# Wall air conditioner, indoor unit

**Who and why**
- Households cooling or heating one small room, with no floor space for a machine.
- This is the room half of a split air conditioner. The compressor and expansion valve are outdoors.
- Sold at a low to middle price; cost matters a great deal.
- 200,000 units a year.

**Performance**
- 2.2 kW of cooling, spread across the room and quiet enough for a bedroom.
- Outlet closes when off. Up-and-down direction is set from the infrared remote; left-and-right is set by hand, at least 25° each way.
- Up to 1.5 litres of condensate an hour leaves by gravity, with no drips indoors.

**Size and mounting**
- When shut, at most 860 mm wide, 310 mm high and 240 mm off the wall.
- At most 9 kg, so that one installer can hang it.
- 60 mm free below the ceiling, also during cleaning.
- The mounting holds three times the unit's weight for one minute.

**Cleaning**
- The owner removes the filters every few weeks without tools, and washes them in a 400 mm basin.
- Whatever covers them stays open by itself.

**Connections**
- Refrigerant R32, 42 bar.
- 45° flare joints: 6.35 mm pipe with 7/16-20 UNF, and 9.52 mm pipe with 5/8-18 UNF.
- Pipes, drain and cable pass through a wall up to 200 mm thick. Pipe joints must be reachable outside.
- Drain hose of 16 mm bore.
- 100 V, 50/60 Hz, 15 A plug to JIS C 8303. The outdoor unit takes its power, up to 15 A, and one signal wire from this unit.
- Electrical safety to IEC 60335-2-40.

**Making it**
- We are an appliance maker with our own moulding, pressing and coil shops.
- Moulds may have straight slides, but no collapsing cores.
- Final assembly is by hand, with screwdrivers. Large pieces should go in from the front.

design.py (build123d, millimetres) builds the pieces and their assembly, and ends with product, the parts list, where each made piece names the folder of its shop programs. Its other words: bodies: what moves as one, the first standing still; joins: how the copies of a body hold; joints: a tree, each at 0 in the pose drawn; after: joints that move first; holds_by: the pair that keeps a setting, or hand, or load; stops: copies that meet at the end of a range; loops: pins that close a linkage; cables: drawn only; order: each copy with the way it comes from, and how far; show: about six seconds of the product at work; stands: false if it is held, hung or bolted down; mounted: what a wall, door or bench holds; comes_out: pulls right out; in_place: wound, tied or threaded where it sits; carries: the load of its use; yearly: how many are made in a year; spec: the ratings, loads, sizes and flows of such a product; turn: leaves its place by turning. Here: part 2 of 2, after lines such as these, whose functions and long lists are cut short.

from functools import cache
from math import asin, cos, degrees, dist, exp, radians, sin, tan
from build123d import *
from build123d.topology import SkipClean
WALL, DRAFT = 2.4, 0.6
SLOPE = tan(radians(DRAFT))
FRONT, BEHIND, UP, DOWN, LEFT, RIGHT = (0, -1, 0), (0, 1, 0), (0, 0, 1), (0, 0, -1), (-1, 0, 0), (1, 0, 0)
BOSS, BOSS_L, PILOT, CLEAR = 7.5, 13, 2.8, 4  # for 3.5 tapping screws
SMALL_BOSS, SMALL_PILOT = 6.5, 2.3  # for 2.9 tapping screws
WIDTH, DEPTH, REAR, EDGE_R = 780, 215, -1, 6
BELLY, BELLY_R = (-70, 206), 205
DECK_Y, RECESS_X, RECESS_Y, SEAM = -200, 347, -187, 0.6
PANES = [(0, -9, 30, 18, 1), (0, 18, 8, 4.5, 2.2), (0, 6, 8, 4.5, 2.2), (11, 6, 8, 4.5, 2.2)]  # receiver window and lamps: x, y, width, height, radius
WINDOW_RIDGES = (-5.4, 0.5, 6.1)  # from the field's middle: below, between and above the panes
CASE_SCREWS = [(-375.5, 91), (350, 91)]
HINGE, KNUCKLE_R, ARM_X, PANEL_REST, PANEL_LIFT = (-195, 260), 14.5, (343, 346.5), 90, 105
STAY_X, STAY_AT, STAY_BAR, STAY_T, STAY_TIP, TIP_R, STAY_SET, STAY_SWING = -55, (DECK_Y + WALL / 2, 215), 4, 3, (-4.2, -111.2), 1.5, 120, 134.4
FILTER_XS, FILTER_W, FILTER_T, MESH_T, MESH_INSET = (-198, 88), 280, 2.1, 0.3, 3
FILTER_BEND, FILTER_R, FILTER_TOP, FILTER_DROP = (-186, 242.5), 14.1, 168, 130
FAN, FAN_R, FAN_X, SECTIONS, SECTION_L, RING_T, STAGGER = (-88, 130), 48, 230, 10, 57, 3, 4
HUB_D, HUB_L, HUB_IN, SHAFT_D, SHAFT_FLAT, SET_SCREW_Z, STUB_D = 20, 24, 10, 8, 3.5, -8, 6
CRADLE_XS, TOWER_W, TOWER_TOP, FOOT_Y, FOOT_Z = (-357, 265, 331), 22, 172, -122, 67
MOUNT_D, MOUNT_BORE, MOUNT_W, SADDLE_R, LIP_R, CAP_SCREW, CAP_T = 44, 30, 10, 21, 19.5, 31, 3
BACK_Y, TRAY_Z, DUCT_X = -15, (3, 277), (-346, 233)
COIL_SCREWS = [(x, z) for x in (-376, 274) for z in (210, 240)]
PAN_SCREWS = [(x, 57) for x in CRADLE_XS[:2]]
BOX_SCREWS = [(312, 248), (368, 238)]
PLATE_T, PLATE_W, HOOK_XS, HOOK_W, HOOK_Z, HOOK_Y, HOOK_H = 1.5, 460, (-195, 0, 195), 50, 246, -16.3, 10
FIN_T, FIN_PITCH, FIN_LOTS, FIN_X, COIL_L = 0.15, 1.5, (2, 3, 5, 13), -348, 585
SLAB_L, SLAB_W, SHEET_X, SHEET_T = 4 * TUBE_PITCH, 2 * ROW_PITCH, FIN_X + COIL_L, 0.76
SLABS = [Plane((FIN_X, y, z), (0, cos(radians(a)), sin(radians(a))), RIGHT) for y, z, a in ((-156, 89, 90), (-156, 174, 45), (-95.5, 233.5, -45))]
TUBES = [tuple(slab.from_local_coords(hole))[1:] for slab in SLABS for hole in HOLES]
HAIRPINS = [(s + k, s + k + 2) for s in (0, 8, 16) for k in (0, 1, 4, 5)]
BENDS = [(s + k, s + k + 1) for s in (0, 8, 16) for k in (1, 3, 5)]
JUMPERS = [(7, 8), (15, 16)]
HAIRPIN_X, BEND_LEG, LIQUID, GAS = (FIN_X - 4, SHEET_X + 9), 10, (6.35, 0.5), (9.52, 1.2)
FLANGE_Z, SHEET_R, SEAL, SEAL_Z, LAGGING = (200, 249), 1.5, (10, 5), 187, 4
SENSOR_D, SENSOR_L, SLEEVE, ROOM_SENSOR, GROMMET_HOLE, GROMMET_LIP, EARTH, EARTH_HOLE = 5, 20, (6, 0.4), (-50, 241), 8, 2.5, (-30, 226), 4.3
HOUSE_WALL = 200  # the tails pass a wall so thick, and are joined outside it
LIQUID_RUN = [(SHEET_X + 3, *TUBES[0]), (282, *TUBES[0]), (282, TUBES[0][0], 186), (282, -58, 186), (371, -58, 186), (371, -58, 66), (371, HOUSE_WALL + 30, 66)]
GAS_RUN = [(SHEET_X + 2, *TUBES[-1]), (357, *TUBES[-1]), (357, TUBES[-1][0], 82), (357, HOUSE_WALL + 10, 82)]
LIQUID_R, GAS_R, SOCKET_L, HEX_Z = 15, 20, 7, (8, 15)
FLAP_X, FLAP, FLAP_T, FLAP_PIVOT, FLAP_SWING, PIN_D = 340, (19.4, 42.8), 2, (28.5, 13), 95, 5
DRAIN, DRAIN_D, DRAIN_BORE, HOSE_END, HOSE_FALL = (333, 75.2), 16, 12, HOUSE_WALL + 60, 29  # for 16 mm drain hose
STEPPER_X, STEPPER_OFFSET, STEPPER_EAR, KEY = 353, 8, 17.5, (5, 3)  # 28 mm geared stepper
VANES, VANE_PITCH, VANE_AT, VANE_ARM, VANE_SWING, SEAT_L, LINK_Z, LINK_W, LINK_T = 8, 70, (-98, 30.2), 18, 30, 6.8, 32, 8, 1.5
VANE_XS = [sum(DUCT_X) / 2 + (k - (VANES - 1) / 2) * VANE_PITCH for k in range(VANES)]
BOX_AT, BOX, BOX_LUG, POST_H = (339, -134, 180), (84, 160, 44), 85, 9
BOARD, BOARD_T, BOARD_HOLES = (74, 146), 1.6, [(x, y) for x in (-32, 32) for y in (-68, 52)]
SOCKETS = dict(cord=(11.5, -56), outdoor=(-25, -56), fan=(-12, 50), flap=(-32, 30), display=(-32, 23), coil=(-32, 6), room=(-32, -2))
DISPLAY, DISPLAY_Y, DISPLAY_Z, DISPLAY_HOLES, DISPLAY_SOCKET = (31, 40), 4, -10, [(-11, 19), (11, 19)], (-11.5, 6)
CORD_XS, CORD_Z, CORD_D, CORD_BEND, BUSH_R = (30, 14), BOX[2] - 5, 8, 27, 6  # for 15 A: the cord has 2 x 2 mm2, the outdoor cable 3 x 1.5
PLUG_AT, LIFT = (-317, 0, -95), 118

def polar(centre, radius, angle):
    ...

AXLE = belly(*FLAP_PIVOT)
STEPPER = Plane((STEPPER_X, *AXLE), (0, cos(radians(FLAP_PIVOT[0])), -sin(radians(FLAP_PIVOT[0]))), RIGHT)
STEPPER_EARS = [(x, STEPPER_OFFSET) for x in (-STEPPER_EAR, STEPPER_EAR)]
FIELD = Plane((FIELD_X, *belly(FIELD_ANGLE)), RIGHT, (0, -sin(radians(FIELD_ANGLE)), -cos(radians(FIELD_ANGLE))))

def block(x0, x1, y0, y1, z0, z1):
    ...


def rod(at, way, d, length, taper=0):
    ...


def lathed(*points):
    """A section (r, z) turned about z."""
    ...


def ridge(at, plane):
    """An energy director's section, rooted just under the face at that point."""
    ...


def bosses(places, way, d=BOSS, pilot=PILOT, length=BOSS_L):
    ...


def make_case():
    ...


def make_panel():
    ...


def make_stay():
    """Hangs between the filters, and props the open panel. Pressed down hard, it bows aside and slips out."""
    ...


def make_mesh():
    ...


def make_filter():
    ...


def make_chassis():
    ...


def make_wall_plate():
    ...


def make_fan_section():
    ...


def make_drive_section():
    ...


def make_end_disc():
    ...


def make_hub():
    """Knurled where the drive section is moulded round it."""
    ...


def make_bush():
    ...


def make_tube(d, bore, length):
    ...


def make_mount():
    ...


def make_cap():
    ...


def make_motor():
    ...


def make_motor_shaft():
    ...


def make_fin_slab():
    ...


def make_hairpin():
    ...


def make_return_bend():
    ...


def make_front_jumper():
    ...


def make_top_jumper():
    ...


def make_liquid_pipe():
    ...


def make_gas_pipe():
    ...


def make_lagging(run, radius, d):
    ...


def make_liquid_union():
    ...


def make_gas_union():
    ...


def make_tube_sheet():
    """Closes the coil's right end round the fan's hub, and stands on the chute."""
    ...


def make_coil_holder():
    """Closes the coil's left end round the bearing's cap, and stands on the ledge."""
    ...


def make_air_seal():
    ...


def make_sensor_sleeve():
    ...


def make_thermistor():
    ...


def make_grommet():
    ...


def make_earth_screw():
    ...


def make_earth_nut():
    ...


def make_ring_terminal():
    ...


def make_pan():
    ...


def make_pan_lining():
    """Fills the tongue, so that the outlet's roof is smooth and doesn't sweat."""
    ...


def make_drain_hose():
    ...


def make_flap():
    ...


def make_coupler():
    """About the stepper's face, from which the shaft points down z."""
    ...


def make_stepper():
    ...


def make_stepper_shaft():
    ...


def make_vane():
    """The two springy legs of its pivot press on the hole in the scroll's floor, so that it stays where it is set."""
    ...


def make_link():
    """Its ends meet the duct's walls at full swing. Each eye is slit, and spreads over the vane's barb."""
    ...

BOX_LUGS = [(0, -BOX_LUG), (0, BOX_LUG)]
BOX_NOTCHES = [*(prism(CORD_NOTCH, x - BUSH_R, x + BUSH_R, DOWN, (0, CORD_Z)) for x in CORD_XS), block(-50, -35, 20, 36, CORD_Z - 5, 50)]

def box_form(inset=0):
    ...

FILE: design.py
def make_control_box():
    with BuildPart() as box:
        add(box_form())
        add([block(-1.2, 1.2, -BOX_LUG, BOX_LUG, BOX[2] - BOSS_L, BOX[2])])
        add([box_form(WALL), *BOX_NOTCHES], mode=Mode.SUBTRACT)
        bosses([(x, y, BOX[2]) for x, y in BOX_LUGS], DOWN)
        bosses([(x, y, WALL) for x, y in BOARD_HOLES], UP, SMALL_BOSS, SMALL_PILOT, POST_H)
        add([rod((x - BOX_AT[0], z - BOX_AT[2], 0), UP, CLEAR, WALL) for x, z in BOX_SCREWS], mode=Mode.SUBTRACT)
    return box.part

def make_box_cover():
    with BuildPart() as cover:
        with BuildSketch():
            RectangleRounded(*BOX[:2], 4)
            SlotCenterToCenter(2 * BOX_LUG, 8, rotation=90)
            with Locations(BOX_LUGS):
                Circle(CLEAR / 2, mode=Mode.SUBTRACT)
            with Locations((0, 45)), GridLocations(7, 0, 8, 1):
                SlotOverall(24, 2.5, rotation=90, mode=Mode.SUBTRACT)
        extrude(amount=WALL)
    return cover.part


def make_board(size, holes, d, y=0):
    with BuildPart() as board:
        with BuildSketch():
            with Locations((0, y)):
                Rectangle(*size)
            with Locations(holes):
                Circle(d / 2, mode=Mode.SUBTRACT)
        extrude(amount=BOARD_T)
    return board.part


def make_main_board():
    return make_board(BOARD, BOARD_HOLES, 3.2)


def make_display_board():
    return make_board(DISPLAY, DISPLAY_HOLES, 2.7, DISPLAY_Y)


def make_window():
    """Receiver window and lamp lenses on one plate, which carries the display board."""
    def curve(depth):
        return rod((-30, 0, -BELLY_R), RIGHT, 2 * (BELLY_R - depth), 60)
    with BuildPart() as window:
        with BuildSketch():
            with Locations((-0.5, 1.5)):
                Rectangle(32, 43)
        extrude(amount=-8)
        add(curve(WALL), mode=Mode.INTERSECT)
        with BuildSketch():
            for x, y, width, height, radius in PANES:
                with Locations((x, y)):
                    RectangleRounded(width - 0.3, height - 0.3, radius - 0.15)
        extrude(amount=-4.5)
        add(curve(0), mode=Mode.INTERSECT)
        add(curve(WALL + 1.5), mode=Mode.SUBTRACT)
        for angle in WINDOW_RIDGES:
            extrude(ridge((0, -WALL), Plane.YZ).rotate(Axis((0, 0, -BELLY_R), LEFT), angle), PANES[0][2] / 2, both=True)
        add([rod((x, y, -4), DOWN, 5, -DISPLAY_Z - 4, SLOPE) for x, y in DISPLAY_HOLES])
        add([rod((x, y, DISPLAY_Z), UP, 1.8, 5.8) for x, y in DISPLAY_HOLES], mode=Mode.SUBTRACT)
    return window.part


def make_cord_bush():
    rim = BUSH_R + 1.5
    with BuildPart() as bush:
        add(lathed((CORD_D / 2, -4.5), (rim, -4.5), (rim, 0), (BUSH_R, 0), (BUSH_R, 2.6), (rim, 2.6), (rim, 5), (CORD_D / 2, 5)))
        add(block(-8, 8, 5, 8, -7, 6), mode=Mode.SUBTRACT)
    return bush.part


def make_plug():
    with BuildPart() as plug:
        with Locations((0, -10, 0)):
            Box(32, 20, 24)
        fillet(plug.edges().filter_by(Axis.Y), 8)
        chamfer(plug.edges().group_by(Axis.Y)[0], 2)
        add(rod((0, -11, -10), DOWN, 13, LIFT + PLUG_AT[2] - 10, 0.12))
        with Locations((-6.35, 8.5, 0), (6.35, 8.5, 0)):  # JIS C 8303 blades
            Box(1.5, 17, 6.3)
    return plug.part


def make_screw(d, length):
    with BuildPart() as screw:
        add(lathed((0, -length), (0.1 * d, -length), (d / 2, 0.8 * d - length), (d / 2, 0), (0.95 * d, 0), (0.95 * d, 0.48 * d), (0.63 * d, 0.83 * d), (0, 0.83 * d)))
    return screw.part


def make_stub_shaft():
    with BuildPart() as pin:
        add(rod((0, 0, 0), UP, STUB_D, 30))
    return pin.part


def make_set_screw():
    with BuildPart() as screw:
        add(lathed((0, 0), (2, 0), (2, -5.5), (1.5, -6), (0, -6)))
    return screw.part


UNIT = Pos(0, 0, LIFT)


def at(x, y, z):
    return [x, y, z + LIFT]


def facing(point, way, across=None):
    return UNIT * Plane(point, x_dir=across, z_dir=way).location


def on_fan(x, way=LEFT):
    return facing((x, *FAN), way, BEHIND)


def on_tubes(pair, x, way):
    a, b = (Vector(x, *TUBES[k]) for k in pair)
    return facing(a, way, b - a)


SLEEVE_AT = (LIQUID_RUN[1][0] - LIQUID_R, TUBES[0][0] - (LIQUID[0] + SLEEVE[0]) / 2, TUBES[0][1])
PROBE_AT = (SHEET_X + SHEET_T + GROMMET_LIP, *ROOM_SENSOR)
LIQUID_LAGGED = [Vector(LIQUID_RUN[2]) + Vector(0, 40, 0), *LIQUID_RUN[3:-1], Vector(LIQUID_RUN[-1]) - Vector(0, SOCKET_L + 2, 0)]
GAS_LAGGED = [Vector(GAS_RUN[0]) + Vector(11, 0, 0), *GAS_RUN[1:-1], Vector(GAS_RUN[-1]) - Vector(0, SOCKET_L + 2, 0)]
SCREWS = ([(x, FAN[0] - CAP_T, FAN[1] + s * CAP_SCREW) for x in CRADLE_XS for s in (-1, 1)] + [(x, FOOT_Y - 2.6, z) for x, z in PAN_SCREWS]
          + [(x, BACK_Y - (SHEET_T if x > 0 else WALL), z) for x, z in COIL_SCREWS] + [(x, BOX_AT[1] - WALL, z) for x, z in BOX_SCREWS]
          + [(BOX_AT[0], BOX_AT[1] - BOX[2] - WALL, BOX_AT[2] + y) for _, y in BOX_LUGS] + [(x, DECK_Y, z) for x, z in CASE_SCREWS])

if __name__ == "__main__":
    in_box, on_field, on_stepper = facing(BOX_AT, FRONT, RIGHT), UNIT * FIELD.location, UNIT * STEPPER.location
    filters = [UNIT * Pos(x, *FILTER_BEND) * Rot(45, 0, 0) for x in FILTER_XS]
    frame, mesh, section, mount, cap, vane = make_filter(), make_mesh(), make_fan_section(), make_mount(), make_cap(), make_vane()
    slab, hairpin, bend, thermistor = make_fin_slab(), make_hairpin(), make_return_bend(), make_thermistor()
    screw, small_screw, board_screw = make_screw(3.5, 13), make_screw(2.9, 9.5), make_screw(2.2, 6.5)
    assembly = Compound(children=[
        UNIT * make_chassis(),  # Chassis-1
        UNIT * make_case(),  # Case-1
        UNIT * make_panel(),  # Front panel-1
        UNIT * Pos(STAY_X, *STAY_AT) * make_stay(),  # Panel stay-1
        UNIT * make_wall_plate(),  # Wall plate-1
        *[place * frame for place in filters],  # Filter
        *[place * mesh for place in filters],  # Filter mesh
        on_fan(FAN_X) * make_drive_section(),  # Drive section-1
        *[on_fan(FAN_X - k * SECTION_L) * Rot(0, 0, k * STAGGER) * section for k in range(1, SECTIONS)],  # Fan section
        on_fan(FAN_X - SECTIONS * SECTION_L) * make_end_disc(),  # End disc-1
        on_fan(FAN_X - SECTIONS * SECTION_L + 10) * make_stub_shaft(),  # Stub shaft-1
        on_fan(FAN_X) * make_hub(),  # Hub-1
        facing((FAN_X - SET_SCREW_Z, FAN[0] - SHAFT_FLAT - 6, FAN[1]), FRONT) * make_set_screw(),  # Set screw-1
        on_fan(CRADLE_XS[0]) * make_bush(),  # Bearing bush-1
        *[on_fan(x + MOUNT_W / 2) * mount for x in CRADLE_XS],  # Rubber mount
        *[UNIT * Pos(x, *FAN) * cap for x in CRADLE_XS],  # Cradle cap
        on_fan(CRADLE_XS[1], RIGHT) * make_motor(),  # Fan motor-1
        on_fan(CRADLE_XS[1], RIGHT) * make_motor_shaft(),  # Motor shaft-1
        *[UNIT * plane.location * slab for plane in SLABS],  # Fin slab
        *[on_tubes(pair, HAIRPIN_X[0], RIGHT) * hairpin for pair in HAIRPINS],  # Hairpin
        *[on_tubes(pair, SHEET_X + 3 + BEND_LEG, LEFT) * bend for pair in BENDS],  # Return bend
        on_tubes(JUMPERS[0], SHEET_X + 3 + BEND_LEG, LEFT) * make_front_jumper(),  # Front jumper-1
        on_tubes(JUMPERS[1], SHEET_X + 3 + BEND_LEG, LEFT) * make_top_jumper(),  # Top jumper-1
        UNIT * make_tube_sheet(),  # Tube sheet-1
        UNIT * make_coil_holder(),  # Coil holder-1
        UNIT * SLABS[1].location * Pos(SLAB_L, SLABS[1].to_local_coords(SLABS[2].origin).Y) * make_air_seal(),  # Air seal-1
        facing((FIN_X, BACK_Y, SEAL_Z), RIGHT, UP) * make_air_seal(),  # Air seal-2
        UNIT * make_liquid_pipe(),  # Liquid pipe-1
        UNIT * make_gas_pipe(),  # Gas pipe-1
        facing(LIQUID_RUN[-1], BEHIND) * Pos(0, 0, -SOCKET_L) * make_liquid_union(),  # Liquid union-1
        facing(GAS_RUN[-1], BEHIND) * Pos(0, 0, -SOCKET_L) * make_gas_union(),  # Gas union-1
        UNIT * make_lagging(LIQUID_LAGGED, LIQUID_R, LIQUID[0]),  # Liquid lagging-1
        UNIT * make_lagging(GAS_LAGGED, GAS_R, GAS[0]),  # Gas lagging-1
        facing((SHEET_X, *ROOM_SENSOR), RIGHT) * make_grommet(),  # Grommet-1
        facing(SLEEVE_AT, LEFT) * make_sensor_sleeve(),  # Sensor sleeve-1
        *[facing(point, LEFT) * thermistor for point in (SLEEVE_AT, PROBE_AT)],  # Thermistor
        UNIT * make_pan(),  # Drain pan-1
        UNIT * make_pan_lining(),  # Pan lining-1
        UNIT * make_drain_hose(),  # Drain hose-1

        facing((DRAIN[0], FOOT_Y + 7, DRAIN[1]), BEHIND) * make_tube(DRAIN_D + 4.6, DRAIN_D + 3, 8),  # Hose clip-1
        UNIT * make_flap(),  # Flap-1
        on_stepper * make_coupler(),  # Flap coupler-1
        on_stepper * make_stepper(),  # Stepper-1
        on_stepper * make_stepper_shaft(),  # Stepper shaft-1
        *[UNIT * Pos(x, *VANE_AT) * vane for x in VANE_XS],  # Vane
        UNIT * Pos(sum(DUCT_X) / 2, VANE_AT[0] - VANE_ARM, VANE_AT[1] + LINK_Z) * make_link(),  # Vane link-1

        in_box * make_control_box(),  # Control box-1
        in_box * Pos(0, 0, WALL + POST_H) * make_main_board(),  # Main board-1
        in_box * Pos(0, 0, BOX[2]) * make_box_cover(),  # Box cover-1
        *[in_box * Pos(x, -BOX[1] / 2 - 0.05, CORD_Z) * Rot(-90, 0, 180) * make_cord_bush() for x in CORD_XS],  # Cord bush
        on_field * make_window(),  # Display window-1
        on_field * Pos(0, 0, DISPLAY_Z - BOARD_T) * make_display_board(),  # Display board-1
        UNIT * Pos(PLUG_AT) * make_plug(),  # Plug-1
        *[facing(point, FRONT) * screw for point in SCREWS],  # Screw
        *[on_stepper * Pos(*ear, 0.8) * small_screw for ear in STEPPER_EARS],  # Small screw
        *[in_box * Pos(*hole, WALL + POST_H + BOARD_T) * small_screw for hole in BOARD_HOLES],  # Small screw
        facing((SHEET_X + SHEET_T, *EARTH), RIGHT, UP) * make_ring_terminal(),  # Ring terminal-1
        facing((SHEET_X + SHEET_T + 0.8, *EARTH), RIGHT) * make_earth_screw(),  # Earth screw-1
        facing((SHEET_X, *EARTH), LEFT) * make_tube(8, EARTH_HOLE, 0.5),  # Toothed washer-1
        facing((SHEET_X - 0.5, *EARTH), LEFT) * make_earth_nut(),  # Earth nut-1
        *[on_field * Pos(*hole, DISPLAY_Z - BOARD_T) * Rot(180, 0, 0) * board_screw for hole in DISPLAY_HOLES],  # Display screw
    ])


def copies(name, count, first=1):
    return [f"{name}-{k}" for k in range(first, first + count)]


def made(name, material, finish, **more):
    return {name: {"folder": name.lower().replace(" ", "_"), "material": material, "finish": finish, **more}}


def bought(name, what, finish="zinc steel", **more):
    return {name: {"bought": what, "finish": finish, **more}}


def put(names, way, travel):
    return {"put": [names] if isinstance(names, str) else names, "from": list(way), "travel": travel}


def cable(d, finish, *stations):
    return {"d": d, "finish": finish, "through": [["frame", at(*point), list(way)] for point, way in stations]}


def mouth(run):
    x, y, z = run[-1]
    return at(x, y + 20, z)


def socket(name):
    x, y = SOCKETS[name]
    return BOX_AT[0] + x, BOX_AT[1] - WALL - POST_H - BOARD_T, BOX_AT[2] + y


def lead(d, name, z, *stations):
    """From a socket of the main board, out through the notch in the side of the control box."""
    return cable(d, "black plastic", (socket(name), FRONT), ((BOX_AT[0] - BOX[0] / 2, BOX_AT[1] - CORD_Z, z), LEFT), *stations)


def through_bush(k):
    """Down through a cord bush, and in a wide bend back over the stepper."""
    x, y, z = BOX_AT[0] + CORD_XS[k], BOX_AT[1] - CORD_Z, BOX_AT[2] - BOX[1] / 2 - 7
    return ((x, y, z + 15), DOWN), ((x, y, z), DOWN), ((x + 3, y + CORD_BEND, z - CORD_BEND), (1, 6, 0))


def under_box(x):
    return ((x, -165, 185), DOWN), ((x, -158, 104), DOWN), ((306, x - 448, 94), RIGHT), ((348, x - 448, 94), RIGHT)


WHITE, GREY, BLACK, STEEL = "#f3f2ef plastic", "#c9cac6 plastic", "#26282b plastic", "galvanised steel DX51D"
MOTOR, GEARED = "brushless DC fan motor 12 V 20 W with driver and speed pulses", "geared stepper motor 28BYJ-48 12 V"
WHEEL = ["Drive section-1", *copies("Fan section", SECTIONS - 1), "End disc-1"]
U_BENDS = dict(zip([*copies("Return bend", len(BENDS)), "Front jumper-1", "Top jumper-1"], BENDS + JUMPERS))
LEG = {tube: f"Hairpin-{k + 1}" for k, pair in enumerate(HAIRPINS) for tube in pair}
LINK_PINS = [at(x, VANE_AT[0] - VANE_ARM, VANE_AT[1] + LINK_Z) for x in VANE_XS]
FIELD_IN = tuple(-FIELD.z_dir)

product = {
    "name": "Wall air conditioner, indoor unit",
    "yearly": 200000,
    "pieces": {
        **made("Chassis", "HIPS", WHITE), **made("Case", "HIPS", WHITE), **made("Front panel", "HIPS", WHITE), **made("Flap", "HIPS", WHITE),
        **made("Wall plate", "galvanised steel S250GD", "zinc steel"), **made("Panel stay", "acetal (POM)", WHITE), **made("Filter", "PP", WHITE),
        **made("Filter mesh", "fabric", "light grey fabric"),
        **made("Drive section", "SAN", BLACK), **made("Fan section", "SAN", BLACK), **made("End disc", "SAN", BLACK),  # glass-filled
        **made("Hub", "aluminium 6061-T6", "aluminium", threads=[{"male": False, "d": 4, "pitch": 0.7, "from": [-HUB_D / 2, 0, SET_SCREW_Z], "to": [-SHAFT_D / 2, 0, SET_SCREW_Z]}]),
        **made("Bearing bush", "acetal (POM)", WHITE), **made("Rubber mount", "rubber EPDM", "black rubber"), **made("Cradle cap", "ABS", GREY),
        **made("Fin slab", "aluminium 1050-H14", "aluminium"),
        **made("Hairpin", "copper", "copper"), **made("Return bend", "copper", "copper"),  # all the copper is annealed refrigeration tube, which stretches 45 %
        **made("Front jumper", "copper", "copper"), **made("Top jumper", "copper", "copper"), **made("Liquid pipe", "copper", "copper"), **made("Gas pipe", "copper", "copper"),
        **made("Liquid union", "brass CW617N", "brass"), **made("Gas union", "brass CW617N", "brass"), **made("Sensor sleeve", "copper", "copper"),
        **made("Tube sheet", STEEL, "zinc steel"), **made("Coil holder", "PP-GF30", BLACK), **made("Air seal", "foam", "dark grey foam"),
        **made("Drain pan", "HIPS", GREY), **made("Pan lining", "foam", "dark grey foam"), **made("Flap coupler", "acetal (POM)", WHITE),
        **made("Vane", "PP", GREY, flexible=True), **made("Vane link", "PP", GREY, flexible=True),  # only their pivots and eyes spring
        **made("Control box", "ABS V0", BLACK), **made("Box cover", "ABS V0", BLACK), **made("Main board", "FR4", "green"), **made("Display board", "FR4", "green"),
        **made("Display window", "PS", "#9a9a94 plastic"),
        **bought("Fan motor", MOTOR, GREY, grams=750), **bought("Motor shaft", MOTOR, "stainless steel"),
        **bought("Stepper", GEARED, grams=35), **bought("Stepper shaft", GEARED, "brass"),
        **bought("Thermistor", "NTC thermistor probe 10k, 5 x 20", BLACK, material="PVC", grams=2),
        **bought("Grommet", "rubber grommet, 4.5 bore, for an 8 hole", "black rubber", material="rubber EPDM"),
        **bought("Liquid lagging", "slit foam pipe lagging for 6.35 tube, 4 thick", "dark grey foam", material="foam"),
        **bought("Gas lagging", "slit foam pipe lagging for 9.52 tube, 4 thick", "dark grey foam", material="foam"),
        **bought("Drain hose", "soft drain hose, 16 bore", GREY, material="TPE"), **bought("Hose clip", "spring band hose clip 19", "stainless steel"),
        **bought("Cord bush", "strain relief bush for 8 cord", BLACK, material="PA6"),
        **bought("Plug", "angled mains plug 125 V 15 A, moulded on its cord", "#ece6da plastic", material="PVC", grams=30),
        **bought("Stub shaft", "half-length grooved pin ISO 8745, 6 x 30", "stainless steel", material="stainless steel 304"),
        **bought("Set screw", "ISO4026 M4x6"), **bought("Earth screw", "ISO7045 M4x8"), **bought("Earth nut", "ISO4032 M4"),
        **bought("Toothed washer", "toothed lock washer DIN 6798 A4.3"), **bought("Ring terminal", "ring terminal M4, crimped on the earth wire", "brass"),
        **bought("Screw", "TAPPING 3.5x13"), **bought("Small screw", "TAPPING 2.9x9.5"), **bought("Display screw", "TAPPING 2.2x6.5"),
    },
    "bodies": {
        "frame": ["Chassis-1"],
        "fan": [*WHEEL, "Stub shaft-1", "Hub-1", "Set screw-1", "Motor shaft-1"],
        "flap": ["Flap-1", "Flap coupler-1", "Stepper shaft-1"],
        "panel": ["Front panel-1"],
        "stay": ["Panel stay-1"],
        "link": ["Vane link-1"],
        **{f"filter {k}": [f"Filter-{k}", f"Filter mesh-{k}"] for k in (1, 2)},
        **{f"vane {k + 1}": [f"Vane-{k + 1}"] for k in range(VANES)},
    },
    "joins": [
        *[[a, b, "weld"] for a, b in zip(WHEEL, WHEEL[1:])],  # ultrasonic
        ["Drive section-1", "Hub-1", "overmould"], ["End disc-1", "Stub shaft-1", "overmould"], ["Bearing bush-1", "Rubber mount-1", "press"],
        ["Set screw-1", "Hub-1", "glue"],  # thread locker
        ["Flap coupler-1", "Flap-1", "press"],  # a snug key, held in by the stepper behind it
        *[[f"Filter-{k}", f"Filter mesh-{k}", "overmould"] for k in (1, 2)],
        *[[f"Hairpin-{k + 1}", other, "crimp"] for k in range(len(HAIRPINS)) for other in (f"Fin slab-{k // 4 + 1}", "Tube sheet-1")],  # the tubes are expanded from inside
        *[[name, LEG[tube], "solder"] for name, pair in U_BENDS.items() for tube in pair],  # these and the next five are brazed by torch
        ["Liquid pipe-1", LEG[0], "solder"], ["Gas pipe-1", LEG[len(TUBES) - 1], "solder"], ["Sensor sleeve-1", "Liquid pipe-1", "solder"],
        ["Liquid union-1", "Liquid pipe-1", "solder"], ["Gas union-1", "Gas pipe-1", "solder"],
        ["Thermistor-1", "Sensor sleeve-1", "glue"], ["Thermistor-2", "Grommet-1", "press"],
        ["Air seal-1", "Fin slab-2", "glue"], ["Air seal-1", "Fin slab-3", "glue"], ["Air seal-2", "Chassis-1", "glue"], ["Pan lining-1", "Drain pan-1", "glue"],
        ["Drain hose-1", "Drain pan-1", "press"], ["Hose clip-1", "Drain hose-1", "clamp"],
        ["Display window-1", "Case-1", "weld"],  # ultrasonic
        ["Case-1", "Chassis-1", "snap"], ["Panel stay-1", "Case-1", "snap"],
        ["Wall plate-1", "Chassis-1", "snap"],  # three hooks carry the unit, and only the two tabs below snap in
        ["Front panel-1", "Case-1", "snap"],  # only its catches snap; its eyes slip over the pins
        *[[vane, "Chassis-1", "snap"] for vane in copies("Vane", VANES)],
        ["Vane link-1", "Vane-1", "snap"],  # it snaps on all eight
    ],
    "joints": [
        {"name": "fan", "type": "hinge", "on": "frame", "moves": "fan", "at": at(0, *FAN), "axis": LEFT},
        {"name": "flap", "type": "hinge", "on": "frame", "moves": "flap", "at": at(0, *AXLE), "axis": RIGHT, "range": [0, FLAP_SWING],
         "holds_by": ["Stepper shaft-1", "Stepper-1"]},  # by the drag of its gears
        {"name": "panel", "type": "hinge", "on": "frame", "moves": "panel", "at": at(0, *HINGE), "axis": LEFT, "range": [0, PANEL_LIFT],
         "holds_by": ["Front panel-1", "Case-1"]},  # shut, by its catches; open, it rests on the stay, and at full lift it can be taken off
        {"name": "stay", "type": "hinge", "on": "frame", "moves": "stay", "at": at(STAY_X, *STAY_AT), "axis": LEFT, "range": [0, STAY_SWING], "after": {"panel": PANEL_LIFT},
         "holds_by": "hand"},  # until the panel is lowered on it, whose weight keeps it in its seat
        *[{"name": f"filter {k}", "type": "slide", "on": "frame", "moves": f"filter {k}", "at": at(x, *FILTER_BEND), "axis": FRONT, "range": [0, FILTER_TOP + 10], "comes_out": True,
           "after": {"panel": PANEL_REST}} for k, x in enumerate(FILTER_XS, 1)],
        *[{"name": f"vane {k}", "type": "hinge", "on": "frame", "moves": f"vane {k}", "at": at(x, *VANE_AT), "axis": UP, "range": [-VANE_SWING, VANE_SWING],
           "holds_by": [f"Vane-{k}", "Chassis-1"]} for k, x in enumerate(VANE_XS, 1)],
        {"name": "link", "type": "hinge", "on": "vane 1", "moves": "link", "at": LINK_PINS[0], "axis": UP},
    ],
    "loops": [{"between": [f"vane {k + 1}", "link"], "at": LINK_PINS[k], "axis": UP} for k in range(1, VANES)],
    "stops": [*[{"joint": "flap", "at": end, "between": ["Flap-1", "Drain pan-1"]} for end in (0, FLAP_SWING)],
              *[{"joint": "panel", "at": end, "between": ["Front panel-1", "Case-1"]} for end in (0, PANEL_LIFT)],
              {"joint": "stay", "at": 0, "between": ["Panel stay-1", "Case-1"]}, {"joint": "stay", "at": STAY_SWING, "between": ["Panel stay-1", "Front panel-1"]},
              *[{"joint": "vane 1", "at": end, "between": ["Vane link-1", "Chassis-1"]} for end in (-VANE_SWING, VANE_SWING)]],
    "cables": [
        cable(CORD_D, "#e6dfd0 plastic", (socket("cord"), FRONT), *through_bush(0), ((382.5, -55, 99), BEHIND), ((372, -16, 101), (-1, 1, 0)),
              ((350, -7, 100), LEFT), ((305, -7, 60), DOWN), ((265, -7, 14), LEFT), ((-366, -7, 13), LEFT), ((-394, -8, -8), (-0.5, 0, -1)), ((-401, -12, -74), DOWN), ((-381, -12, -138), (0.5, 0, -1)), ((-344, -12, -175), RIGHT),
              ((PLUG_AT[0], -11, -145), UP), ((PLUG_AT[0], -11, -LIFT), UP)),
        cable(3.2, "green and yellow plastic", ((SHEET_X + 2.6, EARTH[0], EARTH[1] + 12), UP), ((260, -26, 246), RIGHT), ((292, -22, 218), (1, 0, -1)), ((346, -22, 165), DOWN),
              ((353, -14, 115), BEHIND), ((354, HOSE_END, 106), BEHIND)),  # earth wire: through the wall with the pipes, to the installer's earth at the outdoor unit
        cable(CORD_D, "grey plastic", (socket("outdoor"), FRONT), *through_bush(1), ((382.5, -58, 110), BEHIND), ((368, -14, 113), BEHIND),
              ((364, HOSE_END, 102), BEHIND)),  # to the outdoor unit
        lead(4, "fan", 214, ((293.5, -160, 196), DOWN), ((293.5, *polar(FAN, 42, 135)), (0, 1, -1))),
        lead(3, "flap", 210, *under_box(293), (STEPPER.from_local_coords((0, STEPPER_OFFSET + 17, 10)), -STEPPER.y_dir)),
        lead(3, "display", 206, *under_box(289), ((348, -163, 78), DOWN), ((348.6, -186, 58), (0, -1, -1)), (FIELD.from_local_coords((*DISPLAY_SOCKET, DISPLAY_Z + 1)), RIGHT)),
        lead(2, "coil", 203, ((291, -183, 180), DOWN), ((291, -184, 112), DOWN), ((SLEEVE_AT[0] + 3, *SLEEVE_AT[1:]), LEFT)),
        lead(2, "room", 201, ((288, -130, 215), BEHIND), ((275, -70, 244), (-1, 1, 0)), ((PROBE_AT[0] + 3, *ROOM_SENSOR), LEFT)),
    ],
    "order": [
        {"put": ["Chassis-1"]},
        put(copies("Vane", VANES), UP, 11), put("Vane link-1", UP, 6), put("Air seal-2", FRONT, 10),
        {"group": "rotor", "steps": [
            {"put": ["Hub-1"]}, *[put(name, LEFT, 12) for name in WHEEL], put("Stub shaft-1", LEFT, 14),  # hub and stub are already moulded in
            {"group": "motor", "steps": [{"put": ["Fan motor-1", "Motor shaft-1"]}, put("Rubber mount-2", LEFT, 50), put("Rubber mount-3", RIGHT, 15)]},
            put("@motor", RIGHT, 25), put("Set screw-1", FRONT, 8), put("Bearing bush-1", LEFT, 16), put("Rubber mount-1", LEFT, 12)]},
        put("@rotor", FRONT, 110), put(copies("Cradle cap", 3), FRONT, 50), put(copies("Screw", 6), FRONT, 15),
        {"group": "pan", "steps": [{"put": ["Drain pan-1"]}, put("Pan lining-1", DOWN, 95)]}, put("@pan", FRONT, 45), put(copies("Screw", 2, 7), FRONT, 15),
        {"group": "hose", "steps": [{"put": ["Drain hose-1"]}, put("Hose clip-1", FRONT, 13)]}, put("@hose", BEHIND, 120),
        {"put": ["Flap-1"], "path": [[3, 0, 0], [0, -80, 0]]}, put("Flap coupler-1", RIGHT, 20), put(["Stepper-1", "Stepper shaft-1"], RIGHT, 12), put(copies("Small screw", 2), RIGHT, 12),
        {"group": "coil", "steps": [
            {"put": copies("Fin slab", 3)},
            *[put([f"Hairpin-{4 * k + row}", f"Hairpin-{4 * k + row + 2}"], slab.y_dir * side, 11) for k, slab in enumerate(SLABS) for row, side in ((1, 1), (2, -1))],
            put("Tube sheet-1", RIGHT, 10), put(list(U_BENDS), RIGHT, 8), put(["Liquid pipe-1", "Gas pipe-1"], RIGHT, 8),
            put(["Liquid union-1", "Gas union-1"], BEHIND, 8), put("Sensor sleeve-1", FRONT, 5),
            {"put": ["Liquid lagging-1", "Gas lagging-1"], "in_place": "opened"},
            put("Coil holder-1", LEFT, 20), put("Air seal-1", UP, 15), put("Grommet-1", RIGHT, 5), put(copies("Thermistor", 2), RIGHT, 22),
            put("Ring terminal-1", RIGHT, 5), put("Earth screw-1", RIGHT, 10), put("Toothed washer-1", LEFT, 8), put("Earth nut-1", LEFT, 8)]},
        {"put": ["@coil"], "path": [[0, 0, 26], [0, -275 - HOUSE_WALL, 0]]}, put(copies("Screw", 4, 9), FRONT, 15),
        put("Control box-1", FRONT, 20), put(copies("Screw", 2, 13), FRONT, 50), put("Main board-1", FRONT, 40), put(copies("Small screw", 4, 3), FRONT, 45),
        put(copies("Cord bush", 2), FRONT, 15), put("Box cover-1", FRONT, 10), put(copies("Screw", 2, 15), FRONT, 15),
        {"group": "front", "steps": [{"put": ["Case-1"]}, put("Display window-1", FIELD_IN, 5), put("Display board-1", FIELD_IN, 5), put(copies("Display screw", 2), FIELD_IN, 8)]},
        put("@front", FRONT, 215), put(copies("Screw", 2, 17), FRONT, 15),
        *[step for k in (1, 2) for step in ({"group": f"filter {k}", "steps": [{"put": [f"Filter mesh-{k}"]}, put(f"Filter-{k}", (0, -1, 1), 5)]}, put(f"@filter {k}", FRONT, FILTER_TOP + 20))],
        put("Panel stay-1", FRONT, 12),
        {"put": ["Front panel-1"], "turn": {"at": at(0, *HINGE), "axis": LEFT, "angle": PANEL_LIFT}, "path": [[0, *polar((0, 0), 8.8, 180 - PANEL_LIFT)], [0, -40, 5]]},
        {"put": ["Wall plate-1"], "turn": {"at": at(0, BACK_Y, HOOK_Z), "axis": RIGHT, "angle": 4.5}, "path": [[0, 0, -11], [0, 25, 0]]},  # on site it is the unit that is hung on the plate
        put("Plug-1", FRONT, 20),
    ],
    "show": [
        {"light": True, "seconds": 0.4}, {"move": {"flap": 60}, "seconds": 1}, {"move": {"fan": 1080, "vane 1": 25}, "seconds": 1.2, "steady": True},
        {"move": {"fan": 2160, "vane 1": -25, "flap": 90}, "seconds": 1.2, "steady": True}, {"move": {"panel": PANEL_LIFT, "flap": 0}, "seconds": 1},
        {"move": {"stay": STAY_SET}, "seconds": 0.5}, {"move": {"panel": PANEL_REST}, "seconds": 0.3}, {"move": {"filter 1": 120}, "seconds": 0.7},
    ],
    "spec": {
        "size": [WIDTH, None, None], "grams": 7900, "volts": 100, "watts": 30,  # this unit's own; its relay passes up to 15 A to the outdoor unit
        "mates": [["Liquid union-1", "7/16-20"], ["Gas union-1", "5/8-18"]],
        "work": [{"drive": "flap", "by": "motor", "out": "flap", "travel": 90, "rated": 34}],
        "flows": [{"of": "refrigerant R32", "bar": 42, "in": mouth(LIQUID_RUN), "out": mouth(GAS_RUN), "bore": 4},
                  {"of": "air", "in": at(FILTER_XS[1], -91, 270), "out": at(60, -135, 45), "open": {"flap": 60}},
                  {"of": "water", "in": at(300, -150, 76), "out": at(DRAIN[0], HOSE_END - 10, DRAIN[1] - HOSE_FALL + 1), "bore": 10}],
    },
    "carries": [{"on": ["Chassis-1"], "newtons": 233}],  # a proof load of three times the unit's weight, for one minute and not for good
    "stands": False,
    "mounted": ["Wall plate-1", "Plug-1"],  # the installer's screws hold the plate
}
